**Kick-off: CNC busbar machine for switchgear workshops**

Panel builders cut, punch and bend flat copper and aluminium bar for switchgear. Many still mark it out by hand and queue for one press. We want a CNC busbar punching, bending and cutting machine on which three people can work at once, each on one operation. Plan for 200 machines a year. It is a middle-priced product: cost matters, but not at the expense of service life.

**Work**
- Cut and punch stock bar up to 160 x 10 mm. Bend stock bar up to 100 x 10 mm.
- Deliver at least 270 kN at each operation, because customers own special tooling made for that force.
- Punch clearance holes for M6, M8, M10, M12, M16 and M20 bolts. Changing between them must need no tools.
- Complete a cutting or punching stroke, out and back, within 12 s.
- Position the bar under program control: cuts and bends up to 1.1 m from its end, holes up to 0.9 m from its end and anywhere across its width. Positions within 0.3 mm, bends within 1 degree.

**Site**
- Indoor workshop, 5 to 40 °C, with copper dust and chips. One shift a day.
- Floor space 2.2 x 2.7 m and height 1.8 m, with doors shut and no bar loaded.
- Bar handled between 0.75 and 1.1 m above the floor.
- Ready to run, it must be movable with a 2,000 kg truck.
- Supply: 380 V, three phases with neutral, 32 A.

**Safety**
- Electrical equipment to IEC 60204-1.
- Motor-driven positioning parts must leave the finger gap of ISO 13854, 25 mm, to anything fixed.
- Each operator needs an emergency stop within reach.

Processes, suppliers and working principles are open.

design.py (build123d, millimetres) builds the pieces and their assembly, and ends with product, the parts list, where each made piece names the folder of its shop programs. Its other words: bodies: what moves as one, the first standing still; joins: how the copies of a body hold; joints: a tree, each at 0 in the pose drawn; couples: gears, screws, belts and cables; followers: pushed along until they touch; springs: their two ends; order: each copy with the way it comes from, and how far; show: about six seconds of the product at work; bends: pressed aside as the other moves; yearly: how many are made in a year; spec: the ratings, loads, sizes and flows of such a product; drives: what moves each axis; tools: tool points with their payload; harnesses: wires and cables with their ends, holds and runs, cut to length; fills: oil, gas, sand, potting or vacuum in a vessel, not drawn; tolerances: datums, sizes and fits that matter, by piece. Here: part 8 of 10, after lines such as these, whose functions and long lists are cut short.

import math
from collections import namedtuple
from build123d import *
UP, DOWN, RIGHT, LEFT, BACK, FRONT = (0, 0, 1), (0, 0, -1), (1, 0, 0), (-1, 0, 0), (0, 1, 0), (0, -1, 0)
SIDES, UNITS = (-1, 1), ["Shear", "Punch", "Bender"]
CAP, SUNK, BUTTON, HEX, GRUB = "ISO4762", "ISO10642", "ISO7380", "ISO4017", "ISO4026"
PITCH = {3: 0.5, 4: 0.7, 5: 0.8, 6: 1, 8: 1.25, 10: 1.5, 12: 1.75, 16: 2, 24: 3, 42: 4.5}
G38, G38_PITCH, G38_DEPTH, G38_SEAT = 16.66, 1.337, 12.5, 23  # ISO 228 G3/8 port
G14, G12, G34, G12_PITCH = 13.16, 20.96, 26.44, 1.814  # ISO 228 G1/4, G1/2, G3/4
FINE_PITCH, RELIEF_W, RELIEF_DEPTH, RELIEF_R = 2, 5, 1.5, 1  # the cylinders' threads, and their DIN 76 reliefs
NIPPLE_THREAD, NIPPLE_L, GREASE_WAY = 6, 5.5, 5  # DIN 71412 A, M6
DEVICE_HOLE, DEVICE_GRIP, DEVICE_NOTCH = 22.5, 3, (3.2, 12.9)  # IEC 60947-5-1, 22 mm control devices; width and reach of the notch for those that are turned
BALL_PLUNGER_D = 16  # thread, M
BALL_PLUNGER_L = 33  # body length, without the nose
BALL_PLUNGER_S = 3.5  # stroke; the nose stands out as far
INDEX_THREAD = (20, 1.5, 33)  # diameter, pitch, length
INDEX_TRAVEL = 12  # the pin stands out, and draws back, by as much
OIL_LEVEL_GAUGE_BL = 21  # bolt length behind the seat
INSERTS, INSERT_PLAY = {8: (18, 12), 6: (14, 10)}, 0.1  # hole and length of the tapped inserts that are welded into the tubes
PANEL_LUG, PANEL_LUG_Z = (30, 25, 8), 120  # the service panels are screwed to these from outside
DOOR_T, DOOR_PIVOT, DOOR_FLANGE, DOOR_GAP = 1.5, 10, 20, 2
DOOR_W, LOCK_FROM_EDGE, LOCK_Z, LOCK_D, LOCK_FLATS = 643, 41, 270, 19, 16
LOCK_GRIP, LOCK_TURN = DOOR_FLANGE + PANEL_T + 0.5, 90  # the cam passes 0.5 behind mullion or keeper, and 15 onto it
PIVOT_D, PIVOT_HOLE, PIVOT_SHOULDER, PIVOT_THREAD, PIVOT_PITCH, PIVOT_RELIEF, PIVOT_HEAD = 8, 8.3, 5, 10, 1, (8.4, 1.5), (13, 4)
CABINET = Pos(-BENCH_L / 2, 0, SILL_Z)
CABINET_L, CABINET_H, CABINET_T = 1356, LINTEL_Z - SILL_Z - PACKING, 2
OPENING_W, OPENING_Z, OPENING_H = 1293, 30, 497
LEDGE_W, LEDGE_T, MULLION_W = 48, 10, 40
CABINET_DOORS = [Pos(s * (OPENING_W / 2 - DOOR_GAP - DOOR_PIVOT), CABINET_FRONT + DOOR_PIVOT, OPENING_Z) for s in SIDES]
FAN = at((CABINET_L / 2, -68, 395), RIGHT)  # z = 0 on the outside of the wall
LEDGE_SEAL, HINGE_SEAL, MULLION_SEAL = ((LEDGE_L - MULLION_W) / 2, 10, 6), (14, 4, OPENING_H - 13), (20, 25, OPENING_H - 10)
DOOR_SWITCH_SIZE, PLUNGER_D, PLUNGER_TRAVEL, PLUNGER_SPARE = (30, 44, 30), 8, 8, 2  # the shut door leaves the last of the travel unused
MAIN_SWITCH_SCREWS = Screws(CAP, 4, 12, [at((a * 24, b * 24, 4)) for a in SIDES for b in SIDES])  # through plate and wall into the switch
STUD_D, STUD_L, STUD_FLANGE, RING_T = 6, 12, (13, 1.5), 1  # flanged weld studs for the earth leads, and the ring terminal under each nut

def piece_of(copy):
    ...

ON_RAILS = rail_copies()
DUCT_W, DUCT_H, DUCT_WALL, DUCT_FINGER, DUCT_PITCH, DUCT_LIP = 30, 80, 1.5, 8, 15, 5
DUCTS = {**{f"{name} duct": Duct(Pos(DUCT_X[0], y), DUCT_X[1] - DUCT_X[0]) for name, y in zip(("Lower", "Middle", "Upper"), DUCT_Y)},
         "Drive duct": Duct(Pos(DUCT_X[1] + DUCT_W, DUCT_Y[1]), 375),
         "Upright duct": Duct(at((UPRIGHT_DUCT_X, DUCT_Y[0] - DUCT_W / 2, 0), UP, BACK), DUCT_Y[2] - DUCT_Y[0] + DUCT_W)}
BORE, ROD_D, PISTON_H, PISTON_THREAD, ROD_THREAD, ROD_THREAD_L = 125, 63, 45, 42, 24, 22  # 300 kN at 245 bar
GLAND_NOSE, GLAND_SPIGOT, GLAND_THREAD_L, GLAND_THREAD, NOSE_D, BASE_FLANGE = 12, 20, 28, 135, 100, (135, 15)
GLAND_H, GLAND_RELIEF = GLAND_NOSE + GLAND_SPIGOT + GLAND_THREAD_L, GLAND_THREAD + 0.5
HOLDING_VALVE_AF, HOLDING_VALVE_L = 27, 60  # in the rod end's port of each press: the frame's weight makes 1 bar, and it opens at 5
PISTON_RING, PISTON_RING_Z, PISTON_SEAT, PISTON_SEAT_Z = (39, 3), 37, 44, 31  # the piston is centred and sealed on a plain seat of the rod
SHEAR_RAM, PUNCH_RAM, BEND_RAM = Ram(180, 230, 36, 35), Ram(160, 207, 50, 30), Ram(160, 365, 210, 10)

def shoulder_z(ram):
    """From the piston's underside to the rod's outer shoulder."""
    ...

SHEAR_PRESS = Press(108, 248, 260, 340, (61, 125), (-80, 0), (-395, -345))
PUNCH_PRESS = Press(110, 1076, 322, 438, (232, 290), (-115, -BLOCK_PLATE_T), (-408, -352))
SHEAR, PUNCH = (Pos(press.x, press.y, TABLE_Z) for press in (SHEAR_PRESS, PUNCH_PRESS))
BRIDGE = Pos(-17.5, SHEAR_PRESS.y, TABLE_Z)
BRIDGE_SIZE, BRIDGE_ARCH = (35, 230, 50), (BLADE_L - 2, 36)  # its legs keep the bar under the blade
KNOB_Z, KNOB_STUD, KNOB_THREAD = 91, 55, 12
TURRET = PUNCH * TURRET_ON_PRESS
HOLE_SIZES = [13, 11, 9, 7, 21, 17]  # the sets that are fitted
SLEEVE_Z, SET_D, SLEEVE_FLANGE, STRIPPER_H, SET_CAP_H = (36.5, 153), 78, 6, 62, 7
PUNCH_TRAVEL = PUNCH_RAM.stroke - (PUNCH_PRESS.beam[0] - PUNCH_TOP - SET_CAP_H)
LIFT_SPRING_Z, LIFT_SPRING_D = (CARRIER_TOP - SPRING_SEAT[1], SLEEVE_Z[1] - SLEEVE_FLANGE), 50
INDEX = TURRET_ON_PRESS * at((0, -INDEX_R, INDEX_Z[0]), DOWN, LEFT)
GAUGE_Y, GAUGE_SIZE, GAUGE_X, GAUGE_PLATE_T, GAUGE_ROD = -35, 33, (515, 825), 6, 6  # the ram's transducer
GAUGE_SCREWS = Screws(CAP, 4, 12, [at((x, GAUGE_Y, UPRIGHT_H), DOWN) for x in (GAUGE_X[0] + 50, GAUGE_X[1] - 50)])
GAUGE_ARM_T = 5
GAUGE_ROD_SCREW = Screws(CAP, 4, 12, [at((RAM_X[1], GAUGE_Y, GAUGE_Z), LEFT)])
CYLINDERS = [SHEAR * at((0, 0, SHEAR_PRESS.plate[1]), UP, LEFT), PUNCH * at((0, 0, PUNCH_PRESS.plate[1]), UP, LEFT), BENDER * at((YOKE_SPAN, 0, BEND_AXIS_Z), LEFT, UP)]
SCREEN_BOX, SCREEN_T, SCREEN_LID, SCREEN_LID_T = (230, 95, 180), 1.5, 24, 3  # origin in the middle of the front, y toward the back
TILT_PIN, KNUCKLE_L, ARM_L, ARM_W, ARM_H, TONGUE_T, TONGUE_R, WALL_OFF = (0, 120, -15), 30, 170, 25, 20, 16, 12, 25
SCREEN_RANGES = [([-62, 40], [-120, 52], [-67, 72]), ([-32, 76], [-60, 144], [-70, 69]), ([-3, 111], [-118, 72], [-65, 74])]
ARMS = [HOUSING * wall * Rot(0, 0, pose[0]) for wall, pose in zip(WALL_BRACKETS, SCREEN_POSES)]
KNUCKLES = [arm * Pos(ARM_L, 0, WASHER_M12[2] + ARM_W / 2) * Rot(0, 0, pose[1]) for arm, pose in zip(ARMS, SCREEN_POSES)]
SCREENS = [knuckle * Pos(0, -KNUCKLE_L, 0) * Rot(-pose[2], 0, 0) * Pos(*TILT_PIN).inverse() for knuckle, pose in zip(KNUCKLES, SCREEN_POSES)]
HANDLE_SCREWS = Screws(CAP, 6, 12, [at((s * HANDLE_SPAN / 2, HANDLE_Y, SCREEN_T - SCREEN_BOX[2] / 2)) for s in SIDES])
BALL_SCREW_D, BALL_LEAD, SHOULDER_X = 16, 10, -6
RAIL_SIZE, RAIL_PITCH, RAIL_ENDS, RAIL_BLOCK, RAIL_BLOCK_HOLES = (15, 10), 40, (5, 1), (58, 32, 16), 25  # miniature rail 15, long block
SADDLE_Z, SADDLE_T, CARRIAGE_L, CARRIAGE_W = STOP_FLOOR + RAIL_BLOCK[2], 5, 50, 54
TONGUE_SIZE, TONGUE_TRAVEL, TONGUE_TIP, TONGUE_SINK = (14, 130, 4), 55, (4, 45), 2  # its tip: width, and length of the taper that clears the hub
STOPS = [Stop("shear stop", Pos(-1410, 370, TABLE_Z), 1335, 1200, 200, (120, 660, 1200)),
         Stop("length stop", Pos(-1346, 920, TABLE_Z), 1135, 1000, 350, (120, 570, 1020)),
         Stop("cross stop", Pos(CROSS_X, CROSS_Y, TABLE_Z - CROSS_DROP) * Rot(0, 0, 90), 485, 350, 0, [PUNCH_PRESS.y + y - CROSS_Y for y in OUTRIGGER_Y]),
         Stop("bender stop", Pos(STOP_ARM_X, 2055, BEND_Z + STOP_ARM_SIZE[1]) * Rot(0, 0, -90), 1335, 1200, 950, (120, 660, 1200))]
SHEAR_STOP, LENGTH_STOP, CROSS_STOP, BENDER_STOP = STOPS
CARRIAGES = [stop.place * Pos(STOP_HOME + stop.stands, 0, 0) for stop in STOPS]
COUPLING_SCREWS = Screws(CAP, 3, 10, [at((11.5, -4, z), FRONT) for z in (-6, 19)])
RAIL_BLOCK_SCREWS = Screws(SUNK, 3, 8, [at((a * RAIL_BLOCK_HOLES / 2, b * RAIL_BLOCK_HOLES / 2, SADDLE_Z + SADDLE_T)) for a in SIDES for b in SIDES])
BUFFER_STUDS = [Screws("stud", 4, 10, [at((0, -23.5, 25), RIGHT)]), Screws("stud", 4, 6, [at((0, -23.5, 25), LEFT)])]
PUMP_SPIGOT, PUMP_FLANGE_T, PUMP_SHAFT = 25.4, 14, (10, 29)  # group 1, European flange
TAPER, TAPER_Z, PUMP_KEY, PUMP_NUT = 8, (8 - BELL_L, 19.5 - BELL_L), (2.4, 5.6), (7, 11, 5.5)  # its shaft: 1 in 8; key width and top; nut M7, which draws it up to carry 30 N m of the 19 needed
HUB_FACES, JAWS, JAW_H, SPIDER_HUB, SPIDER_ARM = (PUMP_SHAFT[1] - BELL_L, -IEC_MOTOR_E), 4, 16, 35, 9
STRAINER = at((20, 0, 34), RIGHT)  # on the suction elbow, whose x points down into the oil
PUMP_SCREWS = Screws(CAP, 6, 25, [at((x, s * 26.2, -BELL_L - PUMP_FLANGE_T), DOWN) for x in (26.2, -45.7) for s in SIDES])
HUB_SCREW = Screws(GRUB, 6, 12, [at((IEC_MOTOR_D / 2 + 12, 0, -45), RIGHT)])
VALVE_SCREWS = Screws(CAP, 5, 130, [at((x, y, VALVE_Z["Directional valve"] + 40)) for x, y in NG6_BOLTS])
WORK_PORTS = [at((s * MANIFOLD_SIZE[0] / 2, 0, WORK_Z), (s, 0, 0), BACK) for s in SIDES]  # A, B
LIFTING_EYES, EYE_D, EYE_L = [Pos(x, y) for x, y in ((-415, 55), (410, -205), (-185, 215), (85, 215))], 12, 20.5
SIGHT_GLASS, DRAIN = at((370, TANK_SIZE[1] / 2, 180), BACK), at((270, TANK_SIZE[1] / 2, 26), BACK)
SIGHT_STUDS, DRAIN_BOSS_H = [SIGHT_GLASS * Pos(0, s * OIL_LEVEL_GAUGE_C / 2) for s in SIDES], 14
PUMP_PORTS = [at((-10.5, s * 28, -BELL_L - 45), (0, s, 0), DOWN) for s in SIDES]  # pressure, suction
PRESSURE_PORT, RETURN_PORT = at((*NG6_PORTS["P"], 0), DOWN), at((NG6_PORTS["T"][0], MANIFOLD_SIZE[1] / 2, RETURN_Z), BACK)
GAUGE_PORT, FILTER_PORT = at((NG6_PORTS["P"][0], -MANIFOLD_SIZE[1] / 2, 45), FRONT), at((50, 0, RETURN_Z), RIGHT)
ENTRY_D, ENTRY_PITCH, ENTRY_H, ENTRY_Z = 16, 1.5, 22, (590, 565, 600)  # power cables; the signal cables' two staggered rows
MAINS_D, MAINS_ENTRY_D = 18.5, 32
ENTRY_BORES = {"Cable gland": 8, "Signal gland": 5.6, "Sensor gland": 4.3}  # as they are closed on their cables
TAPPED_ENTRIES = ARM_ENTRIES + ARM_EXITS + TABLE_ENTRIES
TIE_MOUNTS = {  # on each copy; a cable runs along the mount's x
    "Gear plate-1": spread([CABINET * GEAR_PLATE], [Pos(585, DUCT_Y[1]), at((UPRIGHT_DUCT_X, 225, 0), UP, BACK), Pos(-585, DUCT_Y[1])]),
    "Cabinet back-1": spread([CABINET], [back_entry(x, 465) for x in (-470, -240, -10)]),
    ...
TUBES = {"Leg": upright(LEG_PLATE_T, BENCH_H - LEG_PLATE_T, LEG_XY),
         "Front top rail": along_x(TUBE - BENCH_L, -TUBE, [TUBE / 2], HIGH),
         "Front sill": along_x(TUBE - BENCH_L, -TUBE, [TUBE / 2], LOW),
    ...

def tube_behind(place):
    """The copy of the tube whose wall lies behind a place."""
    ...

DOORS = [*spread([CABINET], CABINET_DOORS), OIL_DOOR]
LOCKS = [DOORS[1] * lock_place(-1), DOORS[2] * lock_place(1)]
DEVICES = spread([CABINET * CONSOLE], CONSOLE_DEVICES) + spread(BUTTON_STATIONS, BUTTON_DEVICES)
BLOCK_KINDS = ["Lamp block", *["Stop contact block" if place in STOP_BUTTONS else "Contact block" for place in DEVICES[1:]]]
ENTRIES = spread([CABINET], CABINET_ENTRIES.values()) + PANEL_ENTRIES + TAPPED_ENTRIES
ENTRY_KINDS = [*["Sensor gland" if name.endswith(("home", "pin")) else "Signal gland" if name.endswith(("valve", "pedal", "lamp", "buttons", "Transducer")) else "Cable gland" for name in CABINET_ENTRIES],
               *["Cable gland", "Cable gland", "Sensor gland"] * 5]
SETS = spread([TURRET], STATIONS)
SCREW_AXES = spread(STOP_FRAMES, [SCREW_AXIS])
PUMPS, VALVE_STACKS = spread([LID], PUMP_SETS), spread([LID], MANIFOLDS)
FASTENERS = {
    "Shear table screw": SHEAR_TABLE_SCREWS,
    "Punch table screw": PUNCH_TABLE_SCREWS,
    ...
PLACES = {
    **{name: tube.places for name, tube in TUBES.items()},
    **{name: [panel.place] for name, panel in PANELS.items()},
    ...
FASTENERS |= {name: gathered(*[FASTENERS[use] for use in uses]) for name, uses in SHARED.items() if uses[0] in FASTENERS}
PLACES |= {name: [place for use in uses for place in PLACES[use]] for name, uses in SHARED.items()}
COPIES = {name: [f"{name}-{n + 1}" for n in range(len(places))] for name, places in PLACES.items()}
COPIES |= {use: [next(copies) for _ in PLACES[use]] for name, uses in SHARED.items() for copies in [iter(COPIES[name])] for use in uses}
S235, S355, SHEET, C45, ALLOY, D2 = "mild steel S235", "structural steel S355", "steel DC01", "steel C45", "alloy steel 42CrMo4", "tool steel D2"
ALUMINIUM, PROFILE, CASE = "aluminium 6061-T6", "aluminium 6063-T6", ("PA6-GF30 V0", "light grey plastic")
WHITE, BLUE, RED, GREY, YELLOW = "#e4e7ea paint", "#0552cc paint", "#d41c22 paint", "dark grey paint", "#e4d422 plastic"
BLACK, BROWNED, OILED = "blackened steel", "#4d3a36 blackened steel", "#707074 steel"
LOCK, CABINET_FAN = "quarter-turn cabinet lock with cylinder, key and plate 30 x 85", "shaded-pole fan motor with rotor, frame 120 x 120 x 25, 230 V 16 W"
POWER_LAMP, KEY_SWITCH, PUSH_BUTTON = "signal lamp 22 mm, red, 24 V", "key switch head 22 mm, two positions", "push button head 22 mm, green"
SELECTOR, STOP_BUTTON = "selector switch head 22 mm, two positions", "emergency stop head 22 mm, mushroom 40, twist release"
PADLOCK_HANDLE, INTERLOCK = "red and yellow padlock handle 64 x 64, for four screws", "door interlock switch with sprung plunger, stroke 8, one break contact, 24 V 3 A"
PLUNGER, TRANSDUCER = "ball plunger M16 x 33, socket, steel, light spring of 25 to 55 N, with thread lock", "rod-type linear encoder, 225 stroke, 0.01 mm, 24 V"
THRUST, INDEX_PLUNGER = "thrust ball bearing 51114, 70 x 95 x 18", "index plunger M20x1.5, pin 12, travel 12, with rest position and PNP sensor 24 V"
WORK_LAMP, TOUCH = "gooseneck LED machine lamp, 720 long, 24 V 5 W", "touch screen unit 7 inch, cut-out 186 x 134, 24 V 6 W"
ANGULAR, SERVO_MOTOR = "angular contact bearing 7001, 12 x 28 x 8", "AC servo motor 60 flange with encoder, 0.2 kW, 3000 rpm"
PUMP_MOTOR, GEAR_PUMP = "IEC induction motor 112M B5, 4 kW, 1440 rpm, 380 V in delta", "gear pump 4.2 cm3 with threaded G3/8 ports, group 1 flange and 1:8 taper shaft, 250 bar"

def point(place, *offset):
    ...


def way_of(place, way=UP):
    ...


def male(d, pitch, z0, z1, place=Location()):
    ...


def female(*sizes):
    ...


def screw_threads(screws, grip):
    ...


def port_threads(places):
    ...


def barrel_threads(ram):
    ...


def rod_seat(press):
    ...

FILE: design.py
def rod_threads(ram):
    return [male(PISTON_THREAD, FINE_PITCH, 1, PISTON_SEAT_Z - RELIEF_W), male(ROD_THREAD, FINE_PITCH, shoulder_z(ram) + RELIEF_W, shoulder_z(ram) + ROD_THREAD_L)]


def made(material, finish, *threads):
    return {"material": material, "finish": finish, **({"threads": list(threads)} if threads else {})}


def bought(name, material, finish, grams, *threads):
    return {"bought": name, "grams": grams, **made(material, finish, *threads)}


def guide_rail(stop):
    name = f"profile rail and carriage miniature 15, long, {stop.room - sum(RAIL_ENDS)} long, 6.37 kN, with end seals and lubricant store"
    return bought(name, "steel", "ground steel", round(1.06 * stop.room)), bought(name, "steel", "ground steel", 92, *screw_threads(RAIL_BLOCK_SCREWS, SADDLE_T))


def ball_screw(stop):
    name = f"ball screw and nut 16 x 10, thread {stop.room + 8} long, 10.8 kN, with wipers and side oil hole"
    return bought(name, "steel", "bright steel", round(1.45 * stop.room + 45), male(12, 1, SHOULDER_X - 36, SHOULDER_X - 22)), bought(name, "steel", "grey steel", 241)


COLLAR, FIXING_RING, G38_STUD = male(22, 1, -14, 0), female(22, 1, -15, -DEVICE_GRIP), male(G38, G38_PITCH, -11, 0)
PIECES = {
    **{name: made(S235, WHITE) for name in TUBES},
    **{f"{tool} {size} mm": made(D2, "ground steel") for size in HOLE_SIZES for tool in ("Punch", "Die")},
    **{name: {"bought": f"{screws.standard} M{screws.d}x{screws.length}", "finish": "zinc steel" if screws.standard in (BUTTON, HEX) or name == "Punch cap screw" else BLACK}
       for name, screws in FASTENERS.items() if piece_of(COPIES[name][0]) == name},
    **{name + part: bought(f"slotted wiring duct {DUCT_W} x {DUCT_H} with cover, {duct.length} long", "PVC", "grey plastic", round(grams * duct.length))
       for name, duct in DUCTS.items() for part, grams in (("", 0.24), (" cover", 0.08))},
    "Washer M12": {"bought": "ISO7089 M12"},
    "Thin nut M12x1": {"bought": "ISO4035 M12x1"},
    # bench
    "Leg plate": made(S235, WHITE),
    "Riser bar": made(S235, "steel"),
    "Riser packing": made(S235, "zinc steel"),
    "Riser cap": made(S235, WHITE),
    "Panel lug": made(S235, WHITE),
    "Post lug": made(S235, WHITE),
    "Packing shim": made(S235, "zinc steel"),
    "Tube insert M8": made(S235, WHITE),
    "Tube insert M6": made(S235, WHITE),
    "Cable rod": made(S235, WHITE),
    "Tie bar": made(S235, WHITE),
    "Shear pad": made(S235, WHITE),
    "Punch pad": made(S235, WHITE),
    "Shear table": made(S235, OILED),
    "Punch table": made(S235, OILED),
    "Middle strip": made(SHEET, WHITE),
    "Floor sheet": made(SHEET, "black paint"),
    "Shear bay panel": made(SHEET, BLUE),
    "Punch bay panel": made(SHEET, BLUE),
    "Middle panel": made(SHEET, WHITE),
    "Left front panel": made(SHEET, BLUE),
    "Left middle panel": made(SHEET, BLUE),
    "Left rear panel": made(SHEET, BLUE),
    "Rear panel": made(SHEET, BLUE),
    "Button box": made(SHEET, WHITE),
    "Button box side": made(SHEET, WHITE),
    "Button box nut": {"bought": "CLINCH M4"},
    "Button plate": made("stainless steel 304", "stainless steel"),
    "Button box grommet": bought("rubber grommet 9 x 16, for 2 mm sheet", "rubber", "black rubber", 2),
    "Pedal socket": bought("round panel socket 20 with square flange for four screws, 4 pins, 10 A", "zinc", "nickel", 19),
    **{name: bought(f"nylon screw gland M16 x 1.5, closed to {bore}", "PA6", "black plastic", 7, male(ENTRY_D, ENTRY_PITCH, -8, 0)) for name, bore in ENTRY_BORES.items()},
    "Cable gland nut": bought("nylon locknut M16 x 1.5", "PA6", "black plastic", 1, female(ENTRY_D, ENTRY_PITCH, 0, 5)),
    "Mains gland": bought("nylon screw gland M32 x 1.5, closed to 18.5", "PA6", "black plastic", 30, male(MAINS_ENTRY_D, ENTRY_PITCH, -8, 0)),
    "Mains gland nut": bought("nylon locknut M32 x 1.5", "PA6", "black plastic", 5, female(MAINS_ENTRY_D, ENTRY_PITCH, 0, 6)),
    # doors
    "Left door": made(SHEET, BLUE),
    "Right door": made(SHEET, BLUE),
    "Oil door": made(SHEET, BLUE),
    "Door lip": made(SHEET, BLUE),
    "Door keeper": made(SHEET, WHITE),
    "Door pivot": made(C45, "zinc steel", male(PIVOT_THREAD, PIVOT_PITCH, -LEDGE_T, 0)),
    "Pivot screw": bought("shoulder screw 8 x 5, M6", "steel", "blackened steel", 9, male(6, 1, -9, 0)),
    "Door washer": {"bought": "NYLON M8"},
    "Lock body": bought(LOCK, "zinc", "chrome", 80, male(LOCK_D, 1, -20, 0)),
    "Lock knob": bought(LOCK, "zinc", "black plastic", 22),
    "Lock key": bought(LOCK, "brass", "nickel", 9),
    "Lock cam": bought(LOCK, "steel", "zinc steel", 18),
    "Lock nut": bought("panel nut M19 x 1", "steel", "zinc steel", 6, female(LOCK_D, 1, 0, 4)),
    # cabinet
    "Cabinet front": made(SHEET, BLUE),
    "Cabinet back": made(SHEET, BLUE),
    "Cabinet left end": made(SHEET, BLUE),
    "Cabinet right end": made(SHEET, BLUE),
    "Door ledge": made(S235, BLUE, *[female(PIVOT_THREAD, PIVOT_PITCH, -OPENING_Z - LEDGE_T, -OPENING_Z, door) for door in CABINET_DOORS]),
    "Mullion": made(SHEET, BLUE),
    **{name: bought("self-adhesive EPDM foam strip {:g} x {:g}, {:g} long".format(*sorted(size)), "foam", "black foam", grams)
       for name, size, grams in (("Ledge seal", LEDGE_SEAL, 4), ("Hinge seal", HINGE_SEAL, 3), ("Mullion seal", MULLION_SEAL, 20))},
    "Pivot patch": bought("self-adhesive sealing patch 40 x 30 x 0.5", "PVC", "black plastic", 1),
    "Console plate": made("stainless steel 304", "stainless steel"),
    "Power lamp collar": bought(POWER_LAMP, "PA6", "#9c1420 plastic", 10, COLLAR),
    "Power lamp lens": bought(POWER_LAMP, "PC", "#b01422 plastic", 4),
    "Key switch collar": bought(KEY_SWITCH, "zinc", "chrome", 30, COLLAR),
    "Key switch key": bought(KEY_SWITCH, "brass", "nickel", 20),
    "Push button collar": bought(PUSH_BUTTON, "zinc", "chrome", 25, COLLAR),
    "Push button cap": bought(PUSH_BUTTON, "PC", "#14a070 plastic", 3),
    "Light switch collar": bought(SELECTOR, "zinc", "chrome", 25, COLLAR),
    "Light switch knob": bought(SELECTOR, "PA6", "black plastic", 6),
    "Emergency stop collar": bought(STOP_BUTTON, "zinc", "chrome", 25, COLLAR),
    "Emergency stop button": bought(STOP_BUTTON, "PA6", "#f0484a plastic", 15),
    "Lamp block": bought("LED block with fixing ring for 22 mm devices, 24 V", "PA6", "dark grey plastic", 35, FIXING_RING),
    "Contact block": bought("contact block with fixing ring for 22 mm devices, two make contacts, 10 A", "PA6", "dark grey plastic", 35, FIXING_RING),
    "Stop contact block": bought("contact block with fixing ring for 22 mm devices, two positive break contacts, 10 A", "PA6", "dark grey plastic", 35, FIXING_RING),
    "Fan frame": bought(CABINET_FAN, "aluminium", "black paint", 220),
    "Fan rotor": bought(CABINET_FAN, "PA6", "dark grey plastic", 130),
    "Fan guard": bought("wire finger guard for a 120 fan", "steel", "chrome", 40),
    "Fan nut": {"bought": "ISO4032 M4"},
    "Gear plate boss": made(S235, BLUE),
    "Gear plate": made("galvanised steel DX51D", "zinc steel"),
    "Mounting rail": bought("DIN rail 35 x 7.5, 700 long", "steel", "zinc steel", 245),
    "Tie mount": bought("self-adhesive cable tie mount 25 x 25", "PA6", "white plastic", 2),
    "Mat holder": made(SHEET, BLUE),
    "Filter mat": bought("air filter mat 120 x 210 x 12, 30 ppi", "foam", "black foam", 9),
    "Door switch": bought(INTERLOCK, "PA6-GF30 V0", "black plastic", 40),
    "Door switch plunger": bought(INTERLOCK, "acetal (POM)", "#d41c22 plastic", 3),
    "Mains grommet": bought("rubber grommet 19 x 32, for 2 mm sheet", "rubber", "black rubber", 6),
    "Main switch": bought("load-break switch 4-pole 40 A 400 V, front fixing by four screws on a 48 square", *CASE, 220, *screw_threads(MAIN_SWITCH_SCREWS, 4 + CABINET_T)),
    "Main switch plate": bought(PADLOCK_HANDLE, "PA6", YELLOW, 35),
    "Main switch knob": bought(PADLOCK_HANDLE, "PA6", "#d41c22 plastic", 25),
    "Earth stud": bought("welded earth stud M6 x 12", "steel", "copper", 3, male(STUD_D, PITCH[STUD_D], STUD_FLANGE[1], STUD_L)),
    "Earth nut": {"bought": "ISO4032 M6"},
    "Main isolator": bought("circuit breaker 4-pole C32 400 V, lockable as isolator", *CASE, 480),
    "Shunt release": bought("shunt release for the circuit breaker, 18 wide, 24 V", *CASE, 110),
    "Fuse terminal row": bought("row of 4 fuse terminals 5 x 20 with fuses T 1.6 A, inputs bridged", *CASE, 70),
    "Pump breaker": bought("circuit breaker 3-pole D16 400 V", *CASE, 320),
    "Control breaker": bought("circuit breaker 2-pole C10 230 V", *CASE, 210),
    "Power supply": bought("modular rail power supply 24 V 6.3 A 150 W, class II, short-circuit proof", *CASE, 310),
    "Controller": bought("PLC CPU with four pulse outputs, 14 in, 10 out, 130 wide, 24 V", *CASE, 490),
    "Extension module": bought("PLC input and output module, 16 in, 12 relay outputs of 2 A, 70 wide, 24 V", *CASE, 310),
    "Contactor": bought("contactor 3-pole 25 A, coil 24 V DC", *CASE, 254),
    "Overload relay": bought("thermal overload relay 7 to 10 A, on rail base", *CASE, 170),
    "Safety relay": bought("safety relay, 2 in, 3 out, 22.5 wide, 24 V", *CASE, 190),
    "Power terminal row": bought("row of 16 feed-through and 4 earth terminals 6 mm2", *CASE, 300),
    "Earth terminal row": bought("row of 6 earth terminals 6 mm2, clamped to the rail", CASE[0], "#9cc428 plastic", 130),
    "Signal terminal row": bought("row of 42 three-level sensor terminals 1.5 mm2, plus and minus bridged", *CASE, 520),
    "Rail end clip": bought("screw-down end clip for a 35 mm rail", "PA6", "dark grey plastic", 15),
    "Servo drive": bought("servo drive 0.4 kW, 230 V, 2.8 A, 40 x 168 x 170", "PC-ABS V0", "dark grey plastic", 1000),
    # cylinders
    "Shear barrel": made(S355, RED, *barrel_threads(SHEAR_RAM)),
    "Punch barrel": made(S355, RED, *barrel_threads(PUNCH_RAM)),
    "Bender barrel": made(S355, RED, *barrel_threads(BEND_RAM)),
    "Shear cylinder base": made(S355, RED),
    "Punch cylinder base": made(S355, RED),
    "Bender cylinder base": made(S355, RED),
    "Shear piston rod": made(C45, "chrome", *rod_threads(SHEAR_RAM)),
    "Punch piston rod": made(C45, "chrome", *rod_threads(PUNCH_RAM)),
    "Bender piston rod": made(C45, "chrome", rod_threads(BEND_RAM)[0]),
    "Piston": made("ductile iron", "steel", female(PISTON_THREAD, FINE_PITCH, 0, PISTON_SEAT_Z - 2)),
    "Gland": made("ductile iron", RED, male(GLAND_THREAD, FINE_PITCH, GLAND_H - GLAND_THREAD_L, GLAND_H)),
    "Piston seal": bought("double-acting piston seal 125 x 110 x 10, 400 bar", "rubber PU", "blue plastic", 32),
    "Rod seal": bought("rod seal 63 x 78 x 10, 400 bar", "rubber PU", "blue plastic", 16),
    "Rod wiper": bought("lipped rod wiper 63 x 71 x 5/8", "rubber PU", "blue plastic", 5),
    "Gland O-ring": {"bought": "ORING 119x3.5"},
    "Back-up ring": {**bought("cut back-up ring 119 x 125 x 1.4", "PTFE", "white plastic", 2), "flexible": True},
    "Guide ring": {**bought("PTFE-bronze guide tape 15 x 1.5, cut for a rod of 63", "PTFE", "brown plastic", 14), "flexible": True},
    "Wear ring": {**bought("PTFE-bronze guide tape 9.7 x 1.5, cut for a bore of 125", "PTFE", "brown plastic", 17), "flexible": True},
    "Piston O-ring": {"bought": "ORING 39x3"},
    "Holding valve": bought("in-line counterbalance valve G3/8, opens at 5 bar, free flow back, 350 bar", "steel", "zinc steel", 240, G38_STUD, *port_threads([Pos(0, 0, HOLDING_VALVE_L)])),
    "Hose adapter": bought("straight hose fitting G3/8 with seal, DN8, 350 bar", "steel", "zinc steel", 60, G38_STUD),
    "Hose elbow": bought("elbow hose fitting, adjustable stud G3/8 with seal, DN8, 350 bar", "steel", "zinc steel", 110, G38_STUD),
    # presses
    "Shear block": made(C45, BROWNED, rod_seat(SHEAR_PRESS)),
    "Punch block": made(C45, BLACK, rod_seat(PUNCH_PRESS)),
    "Shear beam": made(ALLOY, BLACK),
    "Punch beam": made(ALLOY, BLACK),
    "Shear bottom plate": made(ALLOY, BLACK),
    "Punch bottom plate": made(ALLOY, BLACK),
    "Shear column": made(ALLOY, "chrome"),
    "Punch column": made(ALLOY, "chrome"),
    "Guide bush": made("bronze CuSn12", "bronze"),
    "Punch guide bush": made("bronze CuSn12", "bronze"),
    "Turret post": made("bronze CuSn12", "bronze"),
    "Thrust shim": bought("shim ring DIN 988 70 x 90 x 0.5, from a set of 0.3 to 1 in steps of 0.05", "steel", "bright steel", 10),
    "Column washer": bought("spring lock washer DIN 127 B 42", "spring steel", OILED, 120),
    "Column nut": {"bought": "ISO4032 M42", "finish": OILED},
    "Grease nipple": bought("grease nipple M6, DIN 71412 A, straight", "steel", "zinc steel", 3, male(NIPPLE_THREAD, 1, -NIPPLE_L, 0)),
    "Dowel 10x36": {"bought": "ISO2338 10x36"},
    "Lower blade": made(D2, "ground steel"),
    "Blade shim": made("stainless steel 304", "stainless steel"),
    "Upper blade": made(D2, BLACK),
    "Blade holder": made(C45, BLACK),
    "Adjusting nut": {"bought": "ISO4035 M12"},
    "Cushion": made("rubber PU", YELLOW),
    "Hold-down bridge": made(C45, BLACK),
    "Hold-down screw": bought("star knob 63, M12x55 stud, DIN 6336", "steel", "black plastic", 145, male(KNOB_THREAD, PITCH[KNOB_THREAD], -KNOB_STUD, 0)),
    "Turret": made(ALLOY, BROWNED),
    "Guide sleeve": made(ALLOY, "ground steel"),
    "Lift spring": made("spring steel", "bright steel"),
    "Stripper spring": made("rubber PU", YELLOW),
    "Punch cap": made(ALLOY, "ground steel"),
    "Detent body": bought(PLUNGER, "mild steel", BLACK, 40, male(BALL_PLUNGER_D, 2, -BALL_PLUNGER_L, 0)),
    "Detent ball": bought(PLUNGER, "hardened steel", "steel", 4),
    "Thrust bearing washer": bought(THRUST, "bearing steel 100Cr6", "ground steel", 131),
    "Thrust bearing balls": bought(THRUST, "bearing steel 100Cr6", "bright steel", 88),
    "Index bracket": made(C45, BLACK, female(*INDEX_THREAD[:2], -INDEX_THREAD[2], 0, INDEX)),
    "Index plunger body": bought(INDEX_PLUNGER, "steel", "zinc steel", 105, male(*INDEX_THREAD[:2], -INDEX_THREAD[2], -1)),
    "Index plunger pin": bought(INDEX_PLUNGER, "hardened steel", "black", 78),
    "Block plate": made(S235, BLACK),
    "Outrigger": made(S235, BLACK),
    "Front table": made(S235, OILED),
    "Switch bracket": made(SHEET, "black paint"),
    "Stroke switch": bought("inductive sensor M12, 4 mm, PNP 24 V, with lead", "brass", "nickel", 28, male(12, 1, -42, 0)),
    "Shear flag": made(SHEET, BLACK),
    "Punch flag": made(SHEET, BLACK),
    # bender
    "Bender frame": made(ALLOY, BLACK),
    "Bending table": made(S235, OILED),
    "Tool seat": made(C45, BLACK),
    "Bending nose": made(C45, BLACK),
    "Vee die": made(C45, BLACK),
    "Ram block": made(C45, BLACK),
    "Die keeper": made(S235, BLACK),
    "Ram key": made("bronze CuAl10", "bronze"),
    "Transducer plate": made(S235, BLACK),
    "Transducer arm": made(S235, BLACK),
    "Transducer body": bought(TRANSDUCER, "aluminium", "aluminium", 480, *screw_threads(GAUGE_SCREWS, GAUGE_PLATE_T)),
    "Transducer rod": bought(TRANSDUCER, "stainless steel", "steel", 70, *screw_threads(GAUGE_ROD_SCREW, GAUGE_ARM_T)),
    # housing, lamps and screens
    "Bender housing": made(SHEET, RED),
    "Housing back": made(SHEET, RED),
    "Housing end": made(SHEET, RED),
    "Housing front": made(SHEET, RED),
    "Rating plate": made("stainless steel 304", "stainless steel"),
    "Housing grommet": bought("rubber grommet 9 x 16, for 3 mm sheet", "rubber", "black rubber", 2),
    "Warning lamp": bought("amber LED warning lamp 44 x 125, M22, 24 V 2 W", "PC", "#c8501a plastic", 90, COLLAR),
    "Warning lamp nut": bought("panel nut M22 x 1", "PA6", "black plastic", 2, female(22, 1, 0, 5)),
    "Work lamp base": bought(WORK_LAMP, "PA6", "black plastic", 120),
    "Work lamp neck": bought(WORK_LAMP, "steel", "black plastic", 420),
    "Work lamp head": bought(WORK_LAMP, "aluminium", "black plastic", 160),
    "Lamp backing": made(S235, RED),
    "Wall backing": made(S235, RED),
    "Wall bracket": made(S235, "black paint"),
    "Screen arm": made(S235, "black paint"),
    "Knuckle": made(S235, "black paint"),
    "Swivel washer": {"bought": "NYLON M12"},
    "Swivel nut": {"bought": "ISO7040 M12", "finish": BLACK},
    "Screen box": made(SHEET, RED),
    "Screen floor": made(SHEET, RED),
    "Screen front": made(SHEET, RED),
    "Screen lid": made(SHEET, RED),
    "Screen lug": made(SHEET, RED),
    "Touch panel": bought(TOUCH, "PC-ABS V0", "#80868e plastic", 650),
    "Touch panel glass": bought(TOUCH, "glass", "#a9b8cc plastic", 53),
    "Touch panel clip": bought(TOUCH, "steel", "zinc steel", 10),
    "Screen handle": bought("bow handle, 170 centres, M6 inserts", "PA6-GF30", "black plastic", 75, *screw_threads(HANDLE_SCREWS, SCREEN_T)),
    "Screen grommet": bought("rubber grommet 9 x 16, for 1.5 mm sheet", "rubber", "black rubber", 2),
    # servo stops
    "Long stop profile": made(PROFILE, "aluminium"),
    "Middle stop profile": made(PROFILE, "aluminium"),
    "Short stop profile": made(PROFILE, "aluminium"),
    "Long stop cover": made(PROFILE, "aluminium"),
    "Middle stop cover": made(PROFILE, "aluminium"),
    "Short stop cover": made(PROFILE, "aluminium"),
    "Long guide rail": guide_rail(SHEAR_STOP)[0],
    "Middle guide rail": guide_rail(LENGTH_STOP)[0],
    "Short guide rail": guide_rail(CROSS_STOP)[0],
    "Long rail block": guide_rail(SHEAR_STOP)[1],
    "Middle rail block": guide_rail(LENGTH_STOP)[1],
    "Short rail block": guide_rail(CROSS_STOP)[1],
    "Long ball screw": ball_screw(SHEAR_STOP)[0],
    "Middle ball screw": ball_screw(LENGTH_STOP)[0],
    "Short ball screw": ball_screw(CROSS_STOP)[0],
    "Long ball nut": ball_screw(SHEAR_STOP)[1],
    "Middle ball nut": ball_screw(LENGTH_STOP)[1],
    "Short ball nut": ball_screw(CROSS_STOP)[1],
    "Long saddle": made(S235, BLACK),
    "Carriage dowel": {"bought": "ISO2338 6x12"},
    "Stop carriage": made(ALUMINIUM, "black anodised"),
    "Bearing block": made(ALUMINIUM, "aluminium"),
    "Servo bracket": made(ALUMINIUM, "aluminium"),
    "Stop end plate": made(ALUMINIUM, "aluminium"),
    "Fixed bearing inner ring": bought(ANGULAR, "steel", "steel", 8),
    "Fixed bearing outer ring": bought(ANGULAR, "steel", "steel", 14),
    "Free bearing inner ring": {"bought": "BEARING 6000"},
    "Free bearing outer ring": {"bought": "BEARING 6000"},
    "Bearing spacer": made(C45, "steel"),
    "Home buffer": bought("rubber buffer 10 x 20 with stud M4 x 10", "rubber", "black rubber", 4, male(4, PITCH[4], -BUFFER_STUDS[0].length, 0)),
    "End buffer": bought("rubber buffer 10 x 10 with stud M4 x 6", "rubber", "black rubber", 3, male(4, PITCH[4], -BUFFER_STUDS[1].length, 0)),
    "Home switch": bought("inductive sensor, block 12 x 12 x 30, sensing upward, 5 mm, PNP 24 V, with lead", "PBT", "black plastic", 20),
    "Stop coupling": bought("disc coupling with slit hubs 32 x 35, bores 10 and 14, 4 N m", "aluminium", "aluminium", 55, *screw_threads(COUPLING_SCREWS, 4.5)),
    "Servo motor case": bought(SERVO_MOTOR, "aluminium and steel", "black paint", 783),
    "Servo motor shaft": bought(SERVO_MOTOR, C45, "steel", 117),
    "Finger post": made(S235, BLACK),
    "Tall finger post": made(S235, BLACK),
    "Cross stop yoke": made(ALUMINIUM, "black anodised"),
    "Cross finger post": made(S235, BLACK),
    "Right stop plate": made(C45, BLACK),
    "Left stop plate": made(C45, BLACK),
    "Bender stop plate": made(C45, BLACK),
    "Cross stop plate": made(C45, BLACK),
    "Cross stop tongue": made(C45, BLACK),
    "Stop arm": made(S235, RED),
    "Stop arm cap": made(S235, RED),
    "Stop arm gland plate": made(S235, RED),
    # power unit
    "Tank trough": made(S235, GREY),
    "Tank end": made(S235, GREY),
    "Tank baffle": made(S235, GREY),
    "Tank foot": made(S235, GREY),
    "Tank hook": made(S235, WHITE),
    "Tank rim": made(S235, GREY),
    "Tank gasket": made("rubber NBR", "black rubber"),
    "Tank lid": made(S235, GREY),
    "Bell gasket": made("rubber NBR", "black rubber"),
    "Manifold gasket": made("rubber NBR", "black rubber"),
    "Filter gasket": made("rubber NBR", "black rubber"),
    "Drain boss": made(S235, GREY),
    "Drain plug": bought("screw plug G3/8 with seal", "steel", "zinc steel", 30, G38_STUD),
    "Clean-out ring": made(S235, GREY),
    "Clean-out gasket": made("rubber NBR", "black rubber"),
    "Clean-out cover": made(S235, GREY),
    "Sight glass": bought("oil level gauge 76 mm centres, M10", "aluminium", "black", 113, *[male(10, 1.5, -OIL_LEVEL_GAUGE_BL, 0, SIGHT_GLASS.inverse() * stud) for stud in SIGHT_STUDS]),
    "Sight glass nut": {"bought": "ISO4032 M10"},
    "Filler breather": bought("filler breather G3/4, 10 micron", "PA6", "black plastic", 90, male(G34, G12_PITCH, -14, 0)),
    "Lifting eye": bought("forged lifting eye M12, 340 kg", "steel", "zinc steel", 163, male(EYE_D, PITCH[EYE_D], -EYE_L, 0)),
    "Return filter": bought("tank-top return filter 30 L/min, G1/2, 10 micron", "aluminium", "aluminium", 450, female(G12, G12_PITCH, -14.5, 0, FILTER_PORT)),
    "Pump motor case": bought(PUMP_MOTOR, "aluminium", "grey paint", 24640),
    "Pump motor cowl": bought(PUMP_MOTOR, "mild steel", "black paint", 840),
    "Pump motor shaft": bought(PUMP_MOTOR, C45, "steel", 2520),
    "Motor nut": {"bought": "ISO7040 M12"},
    "Bell housing": bought("bell housing 250 for IEC 112 B5 and a group 1 pump", "aluminium", "aluminium", 1900, *screw_threads(PUMP_SCREWS, PUMP_FLANGE_T)),
    "Pump coupling": bought("hub with jaws, size 24, keyed bore 28, 60 N m", "aluminium", "aluminium", 165, *screw_threads(HUB_SCREW, 0)),
    "Coupling spider": bought("spider for hubs with jaws, size 24, 98 Shore A, 60 N m", "rubber PU", "red plastic", 25),
    "Pump hub": bought("steel hub with jaws, size 24, taper bore 1:8 for group 1, 60 N m", "steel", "steel", 345),
    "Pump shaft nut": bought("self-locking hexagon nut M7, 11 across flats", "steel", "zinc steel", 3, female(PUMP_NUT[0], 1, 0, PUMP_NUT[2])),
    "Gear pump body": bought(GEAR_PUMP, "aluminium", "aluminium", 1376, *port_threads(PUMP_PORTS)),
    "Gear pump shaft": bought(GEAR_PUMP, "steel", "steel", 32, male(PUMP_NUT[0], 1, TAPER_Z[1], HUB_FACES[0])),
    "Suction elbow": bought("elbow fitting, adjustable stud G3/8 with seal, to a G3/8 port", "steel", "zinc steel", 110, G38_STUD, *port_threads([STRAINER])),
    "Suction strainer": bought("suction strainer 12 L/min, 125 micron, stud G3/8", "steel", "zinc steel", 130, G38_STUD),
    "Manifold": made(C45, BLACK, *port_threads([*WORK_PORTS, PRESSURE_PORT, RETURN_PORT])),
    "Return tee": bought("cutting-ring tee 15 L, adjustable stud G3/8", "steel", "zinc steel", 260, G38_STUD),
    "Return elbow": bought("cutting-ring elbow 15 L, adjustable stud G3/8", "steel", "zinc steel", 190, G38_STUD),
    "Filter fitting": bought("cutting-ring stud fitting 15 L, G1/2", "steel", "zinc steel", 120, male(G12, G12_PITCH, -13, 0)),
    "Return pipe": made(S235, "zinc steel"),
    "Filter pipe": made(S235, "zinc steel"),
    "Relief valve": bought("sandwich valve NG6, relief P to T, 60 L/min, set to 250 bar", "steel", "black", 923),
    "Check valve": bought("sandwich valve NG6, pilot-operated checks in A and B, 60 L/min, 315 bar", "steel", "black", 1000),
    "Valve screw": bought("tie bolt M5 x 130, 10.9, from the valve maker's kit for two sandwich plates", "steel", BLACK, 21, male(VALVE_SCREWS.d, PITCH[VALVE_SCREWS.d], -VALVE_SCREWS.length, 22 - VALVE_SCREWS.length)),
    "Valve seal": bought("rectangular seal ring 9.8 x 1.5 x 1.78, NBR 90", "rubber NBR", "black rubber", 0.1),
    "Directional valve": bought("directional valve NG6, 4/3 centred, P, A and B open to T, 24 V dc 30 W, 60 L/min", "cast iron", GREY, 1972),
    "Pressure gauge": bought("pressure gauge 63, 400 bar, back entry G1/4", "stainless steel", "stainless steel", 200, male(G14, G38_PITCH, -11, 0)),
}


def every(*names):
    """All copies of these pieces; the name of a copy or group stands for itself."""
    return [copy for name in names for copy in COPIES.get(name, [name])]


def place_of(copy):
    name, n = copy.rsplit("-", 1)
    return PLACES[name][int(n) - 1]


def copy_at(name, place):
    return f"{name}-{PLACES[name].index(place) + 1}"


def gland_at(place):
    return copy_at(ENTRY_KINDS[ENTRIES.index(place)], place)


def mounts_on(*hosts):
    return [copy_at("Tie mount", place) for host in hosts for place in TIE_MOUNTS[host]]


def share(k, units, *names):
    """The copies of these pieces that belong to the k-th of so many like units."""
    return [copy for name in names for copy in every(name)[k * len(PLACES[name]) // units:(k + 1) * len(PLACES[name]) // units]]


def sized(k, *names):
    """The k-th stop's copies of pieces that come in three lengths."""
    length, n, units = [("Long", 0, 2), ("Middle", 0, 1), ("Short", 0, 1), ("Long", 1, 2)][k]
    return share(n, units, *[f"{length} {name}" for name in names])


TUBE_INSERTS = every(*[f"Tube insert M{d}" for d in INSERTS])
BLOCKS = list(map(copy_at, BLOCK_KINDS, DEVICES))
SADDLES, STOP_NIPPLES = every("Long saddle"), every("Grease nipple")[-len(STOPS):]
FINGERS = [["Right stop plate-1", "Finger post-1", *share(0, 2, "Stop plate screw")], ["Left stop plate-1", "Finger post-2", *share(1, 2, "Stop plate screw")],
           every("Cross stop plate", "Cross finger post", "Cross plate screw", "Cross stop yoke", "Cross yoke screw"), every("Bender stop plate", "Tall finger post", "Tall post screw")]


# ---------------------------------------------------------------- bodies and joints
def press_frame(k):
    unit = UNITS[k]
    return (every(*[f"{unit} {name}" for name in ("beam", "bottom plate", "column", "barrel", "cylinder base", "flag")])
            + share(k, 2, "Column washer", "Column nut", "Cylinder screw", "Flag screw", "Holding valve") + share(k, 5, "Hose adapter")
            + share(k, 3, "Gland", "Guide ring", "Rod seal", "Rod wiper", "Gland O-ring", "Back-up ring"))


BODIES = {
    "bench": every(*TUBES),
    "shear": press_frame(0) + every("Upper blade", "Blade holder", "Holder screw", "Blade end screw", "Blade screw", "Blade washer", "Adjusting screw", "Adjusting washer", "Adjusting nut"),
    "punch": press_frame(1),
    "bend": every("Bender piston rod", "Piston-3", "Piston seal-3", "Ram block", "Ram screw", "Ram key", "Key screw", "Vee die", "Die keeper", "Die keeper screw",
                  "Transducer arm", "Transducer arm screw", "Transducer rod", "Transducer rod screw", "Grease nipple-6", *share(2, 3, "Wear ring", "Piston O-ring", "Piston lock screw")),
    "turret": every("Turret", "Thrust bearing washer-2", "Die screw", "Grease nipple-5", *[f"Die {size} mm" for size in HOLE_SIZES]),
    "detent": every("Detent ball"),
    "index pin": every("Index plunger pin"),
    "hold-down": every("Hold-down screw"),
    "left door": every("Left door", "Door lip", "Hinge seal-1", "Earth stud-3", "Earth nut-3"),
    "right door": ["Right door-1", "Hinge seal-2", "Lock body-1", "Lock nut-1", "Earth stud-4", "Earth nut-4"],
    "oil door": ["Oil door-1", "Lock body-2", "Lock nut-2"],
    "cabinet lock": ["Lock knob-1", "Lock key-1", "Lock cam-1"],
    "oil door lock": ["Lock knob-2", "Lock key-2", "Lock cam-2"],
    "door switch": ["Door switch plunger-1"],
    "left door switch": ["Door switch plunger-2"],
    "fan": every("Fan rotor"),
    "cross tongue": every("Cross stop tongue", "Tongue screw"),
}


def joint(name, kind, on, place, way=UP, **more):
    """A joint that moves the body of its own name."""
    return {"name": name, "type": kind, "on": on, "moves": name, "at": point(place), "axis": way_of(place, way), **more}


DOOR_SWING, INTERLOCKS = 100, ["door switch", "left door switch"]
JOINTS = [
    joint("shear", "slide", "bench", SHEAR, DOWN, range=[0, SHEAR_RAM.stroke]),
    joint("punch", "slide", "bench", PUNCH, DOWN, range=[0, PUNCH_RAM.stroke]),
    joint("bend", "slide", "bench", CYLINDERS[2], range=[0, BEND_RAM.stroke]),
    joint("turret", "hinge", "bench", TURRET, after={"index pin": INDEX_TRAVEL}, holds_by=["Index plunger pin-1", "Turret-1"]),
    joint("index pin", "slide", "bench", PUNCH * INDEX, range=[0, INDEX_TRAVEL], holds_by=["Index plunger body-1", "Index plunger pin-1"]),
    joint("detent", "slide", "bench", PLACES["Detent ball"][0], DOWN, range=[0, BALL_PLUNGER_S]),
    joint("hold-down", "screw", "bench", BRIDGE, DOWN, pitch=PITCH[KNOB_THREAD], range=[round((KNOB_Z - KNOB_STUD - z) / PITCH[KNOB_THREAD] * 360) for z in (BRIDGE_SIZE[2] + 1, 0)], comes_out=True),
    joint("cabinet lock", "hinge", "right door", LOCKS[0], DOWN, range=[0, LOCK_TURN]),
    joint("oil door lock", "hinge", "oil door", LOCKS[1], range=[0, LOCK_TURN]),
    joint("right door", "hinge", "bench", DOORS[1], range=[0, DOOR_SWING]),
    joint("left door", "hinge", "bench", DOORS[0], DOWN, range=[0, DOOR_SWING], after={"right door": 90}),
    joint("oil door", "hinge", "bench", DOORS[2], DOWN, range=[0, DOOR_SWING]),
    *[joint(name, "slide", "bench", place, range=[-PLUNGER_SPARE, PLUNGER_TRAVEL - PLUNGER_SPARE]) for name, place in zip(INTERLOCKS, PLACES["Door switch plunger"])],
    joint("fan", "hinge", "bench", CABINET * FAN),
]
# Rams: 245 bar on a 125 bore, 5.8 L/min. Stops: 0.64 N m on a 10 mm lead, 1080 rpm.
RAM_PEAKS = {"shear": 302000, "punch": 302000, "bend": 306000}  # at 250 bar; a counterbalance valve takes 4.6 kN

MOTIONS = [{"joint": name, "by": [f"{unit} {part}-1" for part in parts], "rated": 300000, "peak": RAM_PEAKS[name], "speed": 8}
           for name, unit, parts in zip(("shear", "punch", "bend"), UNITS, [("piston rod", "barrel")] * 2 + [("barrel", "piston rod")])]
MOTIONS.append({"joint": "fan", "by": ["Fan frame-1", "Fan rotor-1"], "rated": 0.011, "peak": 0.014, "speed": 15600})  # 3 W at the shaft
COUPLES, SPRINGS = [], []
FOLLOWERS = [{"joint": "detent", "between": ["Detent ball-1", "Turret-1"], "toward": -1},
             *[{"joint": name, "between": [*BODIES[name], door], "toward": 1} for name, door in zip(INTERLOCKS, every("Right door", "Left door"))]]
# Each stripper spring rides with its sleeve; once the sleeve has landed, the cap squeezes it
for k, (size, place) in enumerate(zip(HOLE_SIZES, SETS), 1):
    BODIES[f"sleeve {k}"] = [f"Guide sleeve-{k}", f"Stripper spring-{k}"]
    BODIES[f"tool {k}"] = [f"Punch {size} mm-1", f"Punch cap-{k}", f"Punch cap screw-{k}"]
    JOINTS += [joint(f"tool {k}", "slide", "turret", place, DOWN, range=[0, PUNCH_TRAVEL], lifts_off=True),
               joint(f"sleeve {k}", "slide", "turret", place, DOWN, range=[0, SLEEVE_Z[0]], lifts_off=True)]
    FOLLOWERS += [{"joint": f"tool {k}", "between": [f"Punch cap-{k}", "Punch beam-1"], "toward": -1},
                  {"joint": f"sleeve {k}", "between": [f"Stripper spring-{k}", f"Punch cap-{k}"], "toward": -1}]
    SPRINGS.append({"copy": f"Lift spring-{k}", "from": ["turret", point(place, 0, 0, LIFT_SPRING_Z[0])], "to": [f"sleeve {k}", point(place, 0, 0, LIFT_SPRING_Z[1])]})
for k, stop in enumerate(STOPS):
    spindle = f"{stop.name} screw"
    BODIES[stop.name] = [*sized(k, "rail block", "ball nut"), SADDLES[k], STOP_NIPPLES[k], *FINGERS[k],
                         *share(k, 4, "Saddle screw", "Stop carriage", "Carriage dowel", "Carriage screw", "Nut flange screw")]
    BODIES[spindle] = sized(k, "ball screw") + share(k, 4, "Fixed bearing inner ring", "Free bearing inner ring", "Bearing spacer", "Bearing nut", "Stop coupling", "Coupling screw", "Servo motor shaft")
    JOINTS += [joint(stop.name, "slide", "bench", CARRIAGES[k], RIGHT, range=[-stop.stands, stop.travel - stop.stands]), joint(spindle, "hinge", "bench", SCREW_AXES[k])]
    COUPLES.append({"follows": spindle, "drive": stop.name, "ratio": -360 / BALL_LEAD, "between": sized(k, "ball screw", "ball nut"), "unit": True})
    MOTIONS.append({"joint": stop.name, "by": share(k, 4, "Servo motor case", "Servo motor shaft"), "rated": 360, "peak": 1080, "speed": 180})
JOINTS.append(joint("cross tongue", "slide", "cross stop", PLACES["Tongue screw"][0], BACK, range=[0, TONGUE_TRAVEL], holds_by=["Cross stop tongue-1", "Cross stop plate-1"]))

for k, unit in enumerate(map(str.lower, UNITS)):
    BODIES[f"{unit} pump"] = share(k, 3, "Pump motor shaft", "Pump coupling", "Motor hub screw", "Coupling spider", "Pump hub", "Pump shaft nut", "Gear pump shaft")
    JOINTS.append(joint(f"{unit} pump", "hinge", "bench", PUMPS[k]))
    MOTIONS.append({"joint": f"{unit} pump", "by": share(k, 3, "Pump motor case", "Pump motor shaft"), "rated": 26.5, "peak": 60, "speed": 8640})
    swing, turn, tilt = (f"{unit} screen {move}" for move in ("swing", "turn", "tilt"))
    BODIES[swing] = share(k, 3, "Screen arm")
    BODIES[turn] = share(k, 3, "Knuckle", "Turn bolt", "Turn washer", "Turn nut")
    BODIES[tilt] = share(k, 3, "Screen box", "Screen floor", "Screen front", "Screen lid", "Screen lug", "Screen lid screw", "Touch panel", "Touch panel glass", "Touch panel clip",
                         "Screen handle", "Handle screw", "Screen grommet", "Tilt bolt", "Tilt washer", "Tilt nut")
    JOINTS += [joint(swing, "hinge", "bench", ARMS[k], range=SCREEN_RANGES[k][0], holds_by=[COPIES["Swing washer"][2 * k], f"Screen arm-{k + 1}"]),
               joint(turn, "hinge", swing, KNUCKLES[k], range=SCREEN_RANGES[k][1], holds_by=[COPIES["Turn washer"][2 * k], f"Screen arm-{k + 1}"]),
               joint(tilt, "hinge", turn, SCREENS[k] * Pos(*TILT_PIN), RIGHT, range=SCREEN_RANGES[k][2], holds_by=[COPIES["Tilt washer"][2 * k], f"Knuckle-{k + 1}"])]


# ---------------------------------------------------------------- joins
def joined(how, copy, *others):
    return [[other, copy, how] for other in every(*others)]


def bench_welds():
    """Tubes that meet are welded, but for the rear post."""
    ends = {f"{name}-{n + 1}": [sorted(pair) for pair in zip(point(place, -tube.w / 2, -tube.h / 2, 0), point(place, tube.w / 2, tube.h / 2, tube.length))]
            for name, tube in TUBES.items() if name != "Rear post" for n, place in enumerate(tube.places)}
    laps = {(a, b): sorted(min(p[1], q[1]) - max(p[0], q[0]) for p, q in zip(ends[a], ends[b])) for a in ends for b in ends if a < b}
    return [[a, b, "weld"] for (a, b), lap in laps.items() if lap[0] > -0.01 and lap[1] > 20]


LUG_POSTS = {lug: post for lug in every("Panel lug") for s in SIDES if (post := tube_behind(place_of(lug) * Pos(s * PANEL_LUG[0], 0)))}
JOINS = [
    *bench_welds(),
    *[[f"Leg plate-{n + 1}", f"Leg-{n % 4 + 1}", "weld"] for n in range(8)],
    *[[insert, tube_behind(place_of(insert)), "weld"] for insert in TUBE_INSERTS],
    *[[lug, post, "weld"] for lug, post in LUG_POSTS.items()], *[[hook, bearer, "weld"] for hook, bearer in zip(every("Tank hook"), every("Tank bearer"))],
    *joined("weld", "Front riser-1", "Riser bar-1", "Riser cap-1"), *joined("weld", "Rear riser-1", "Riser bar-2", "Riser cap-2"),
    *joined("weld", "Shear pad-1", "Shear top rail", "Shear under rail"), *joined("weld", "Punch pad-1", "Punch top rail", "Turret rail", "Punch under rail"),
    *joined("weld", "Shear top rail-1", "Cable rod"), *joined("weld", "Left front rail-1", "Cable rod"), *joined("weld", "Inner rail-1", "Tie bar"),
    *joined("weld", "Rear post-1", "Door keeper", "Post lug"), *joined("weld", "Left door-1", "Door lip"),
    *joined("weld", "Button box-1", "Button box side"), *[[f"Button box nut-{n + 1}", f"Button box side-{n // 2 + 1}", "press"] for n in range(4)],
    *joined("weld", "Cabinet back-1", "Cabinet left end", "Cabinet right end", "Cabinet front", "Gear plate boss"),
    *joined("weld", "Cabinet front-1", "Cabinet left end", "Cabinet right end", "Door ledge"), ["Mat holder-1", "Cabinet left end-1", "weld"], ["Filter mat-1", "Mat holder-1", "rests"],
    *[[clip, f"Mounting rail-{ON_RAILS[clip][0] + 1}", "clamp"] for clip in every("Rail end clip")], *[[mount, host, "glue"] for host in TIE_MOUNTS for mount in mounts_on(host)],
    *joined("weld", "Cabinet back-1", "Earth stud-1", "Earth stud-2"), ["Earth stud-3", "Left door-1", "weld"], ["Earth stud-4", "Right door-1", "weld"],
    *[join for k in range(2) for join in joined("glue", f"Door ledge-{k + 1}", *share(k, 2, "Ledge seal"))], *joined("glue", "Cabinet back-1", "Pivot patch"),
    ["Hinge seal-1", "Left door-1", "glue"], ["Hinge seal-2", "Right door-1", "glue"], ["Mullion seal-1", "Mullion-1", "glue"],
    *[[f"{unit} cylinder base-1", f"{unit} barrel-1", "weld"] for unit in UNITS],
    *joined("press", "Shear block-1", "Guide bush"), *joined("press", "Punch block-1", "Punch guide bush", "Turret post"), *joined("press", "Turret post-1", "Thrust bearing washer-1"),
    *joined("press", "Shear block-1", *share(0, 2, "Ear dowel")), *joined("press", "Punch block-1", *share(1, 2, "Ear dowel")), *joined("press", "Bender frame-1", "Cylinder dowel"),
    *[join for k, saddle in enumerate(SADDLES) for join in joined("press", saddle, *share(k, 4, "Carriage dowel"))],
    ["Cushion-1", "Shear block-1", "rests"], ["Bending nose-1", "Bending table-1", "rests"],
    *joined("weld", "Bender housing-1", "Housing back", "Housing end", "Housing front"), *joined("weld", "Housing back-1", "Housing end", "Housing front"),
    *joined("weld", "Bender housing-1", "Lamp backing", "Wall backing-1", "Wall backing-3"), ["Wall backing-2", "Housing end-1", "weld"],
    *[join for k in range(3) for join in (*joined("weld", f"Screen lid-{k + 1}", *share(k, 3, "Screen lug")), [f"Screen floor-{k + 1}", f"Screen box-{k + 1}", "weld"],
                                          *joined("weld", f"Screen front-{k + 1}", *share(k, 3, "Screen box", "Screen floor")), [f"Touch panel glass-{k + 1}", f"Touch panel-{k + 1}", "glue"])],
    *joined("weld", "Stop arm-1", "Stop arm cap", "Stop arm gland plate"),
    *[[f"Stop coupling-{k + 1}", shaft, "clamp"] for k in range(4) for shaft in (*sized(k, "ball screw"), f"Servo motor shaft-{k + 1}")],
    *joined("weld", "Tank trough-1", "Tank end", "Tank baffle", "Tank foot", "Tank rim", "Drain boss", "Earth stud-5"), ["Earth stud-6", "Rear sill-1", "weld"],
    *[[ring, wall, "weld"] for ring, wall in zip(every("Clean-out ring"), every("Tank end"))],
]


# ---------------------------------------------------------------- order of assembly
def put(way, travel, *names):
    """One step for each copy."""
    return [{"put": [copy], "from": list(way), "travel": travel} for copy in every(*names)]


def unit(way, travel, *names):
    """One step for all: the parts of a bought unit, or copies that don't touch."""
    return [{"put": every(*names), "from": list(way), "travel": travel}]


def moves(*legs):
    return [[length * part for part in way] for way, length in legs]


def fit(*names, travel=None, way=UP, then=()):
    """Each copy goes in along its own axis, a screw by its length. then: the ways and lengths that lead on to the outside."""
    axes, steps = {}, []
    for copy in every(*names):
        axes.setdefault((piece_of(copy), tuple(way_of(place_of(copy), way))), []).append(copy)
    for (name, axis), copies in axes.items():
        first = (axis, travel or FASTENERS[name].length + 2)
        steps += [{"put": copies, "path": moves(first, *then)}] if then else unit(*first, *copies)
    return steps


def group(name, first, *steps):
    return [{"group": name, "steps": [{"put": every(*first)}, *steps]}]


def door_steps(k, name):
    """The door goes up onto its top pivot, its foot swings in, and the lower pivot is screwed in from below."""
    lower, upper = share(k, 3, "Door washer")
    swing = {"at": point(DOORS[k], 0, 0, OPENING_H - DOOR_GAP), "axis": list(LEFT), "angle": 2.7}
    return [{"put": [upper], "path": moves((DOWN, 10), (FRONT, 60))}, {"put": [name], "turn": swing, "path": moves((DOWN, 6), (FRONT, 80))},
            *put(FRONT, 60, lower), *put(DOWN, 50, share(k, 2, "Door pivot")[0])]


def lock_group(k, name, *more):
    out, into = way_of(LOCKS[k]), way_of(LOCKS[k], DOWN)
    return group(name.lower(), [name], *unit(out, 40, *share(k, 2, "Lock body", "Lock knob", "Lock key")), *put(into, 30, *share(k, 2, "Lock nut", "Lock cam"), *more))


def device_steps(frame, *heads):
    return [step for head in heads for step in unit(way_of(frame), 20, *head)]


def entry_steps(places, *then):
    nuts = [f"Cable gland nut-{ENTRIES.index(place) + 1}" for place in places if place not in TAPPED_ENTRIES]
    return [*fit(*map(gland_at, places), travel=15), *fit(*nuts, travel=30, then=then)]


def socket_steps(k):
    return [*fit(f"Pedal socket-{k + 1}", travel=20), *fit(*share(k, 3, "Socket screw"))]


def wound(*names):
    """Guide tape and cut rings are wound into their grooves."""
    return [{"put": [copy], "in_place": "wound"} for copy in every(*names)]


def cylinder_groups(k):
    name, out, back, mine = UNITS[k], way_of(CYLINDERS[k]), way_of(CYLINDERS[k], DOWN), lambda *names: share(k, 3, *names)
    return [*group(f"{name} piston", [f"{name} piston rod"], *put(back, 60, *mine("Piston O-ring", "Piston", "Piston seal")), *fit(*mine("Piston lock screw"), travel=45), *wound(*mine("Wear ring"))),
            *group(f"{name} gland", mine("Gland"), *wound(*mine("Guide ring", "Back-up ring")), *put(out, 40, *mine("Rod seal", "Rod wiper")), *put(back, 40, *mine("Gland O-ring"))),
            *group(f"{name} cylinder", [f"{name} cylinder base"], *put(out, 400, f"{name} barrel", f"@{name} piston", f"@{name} gland"))]
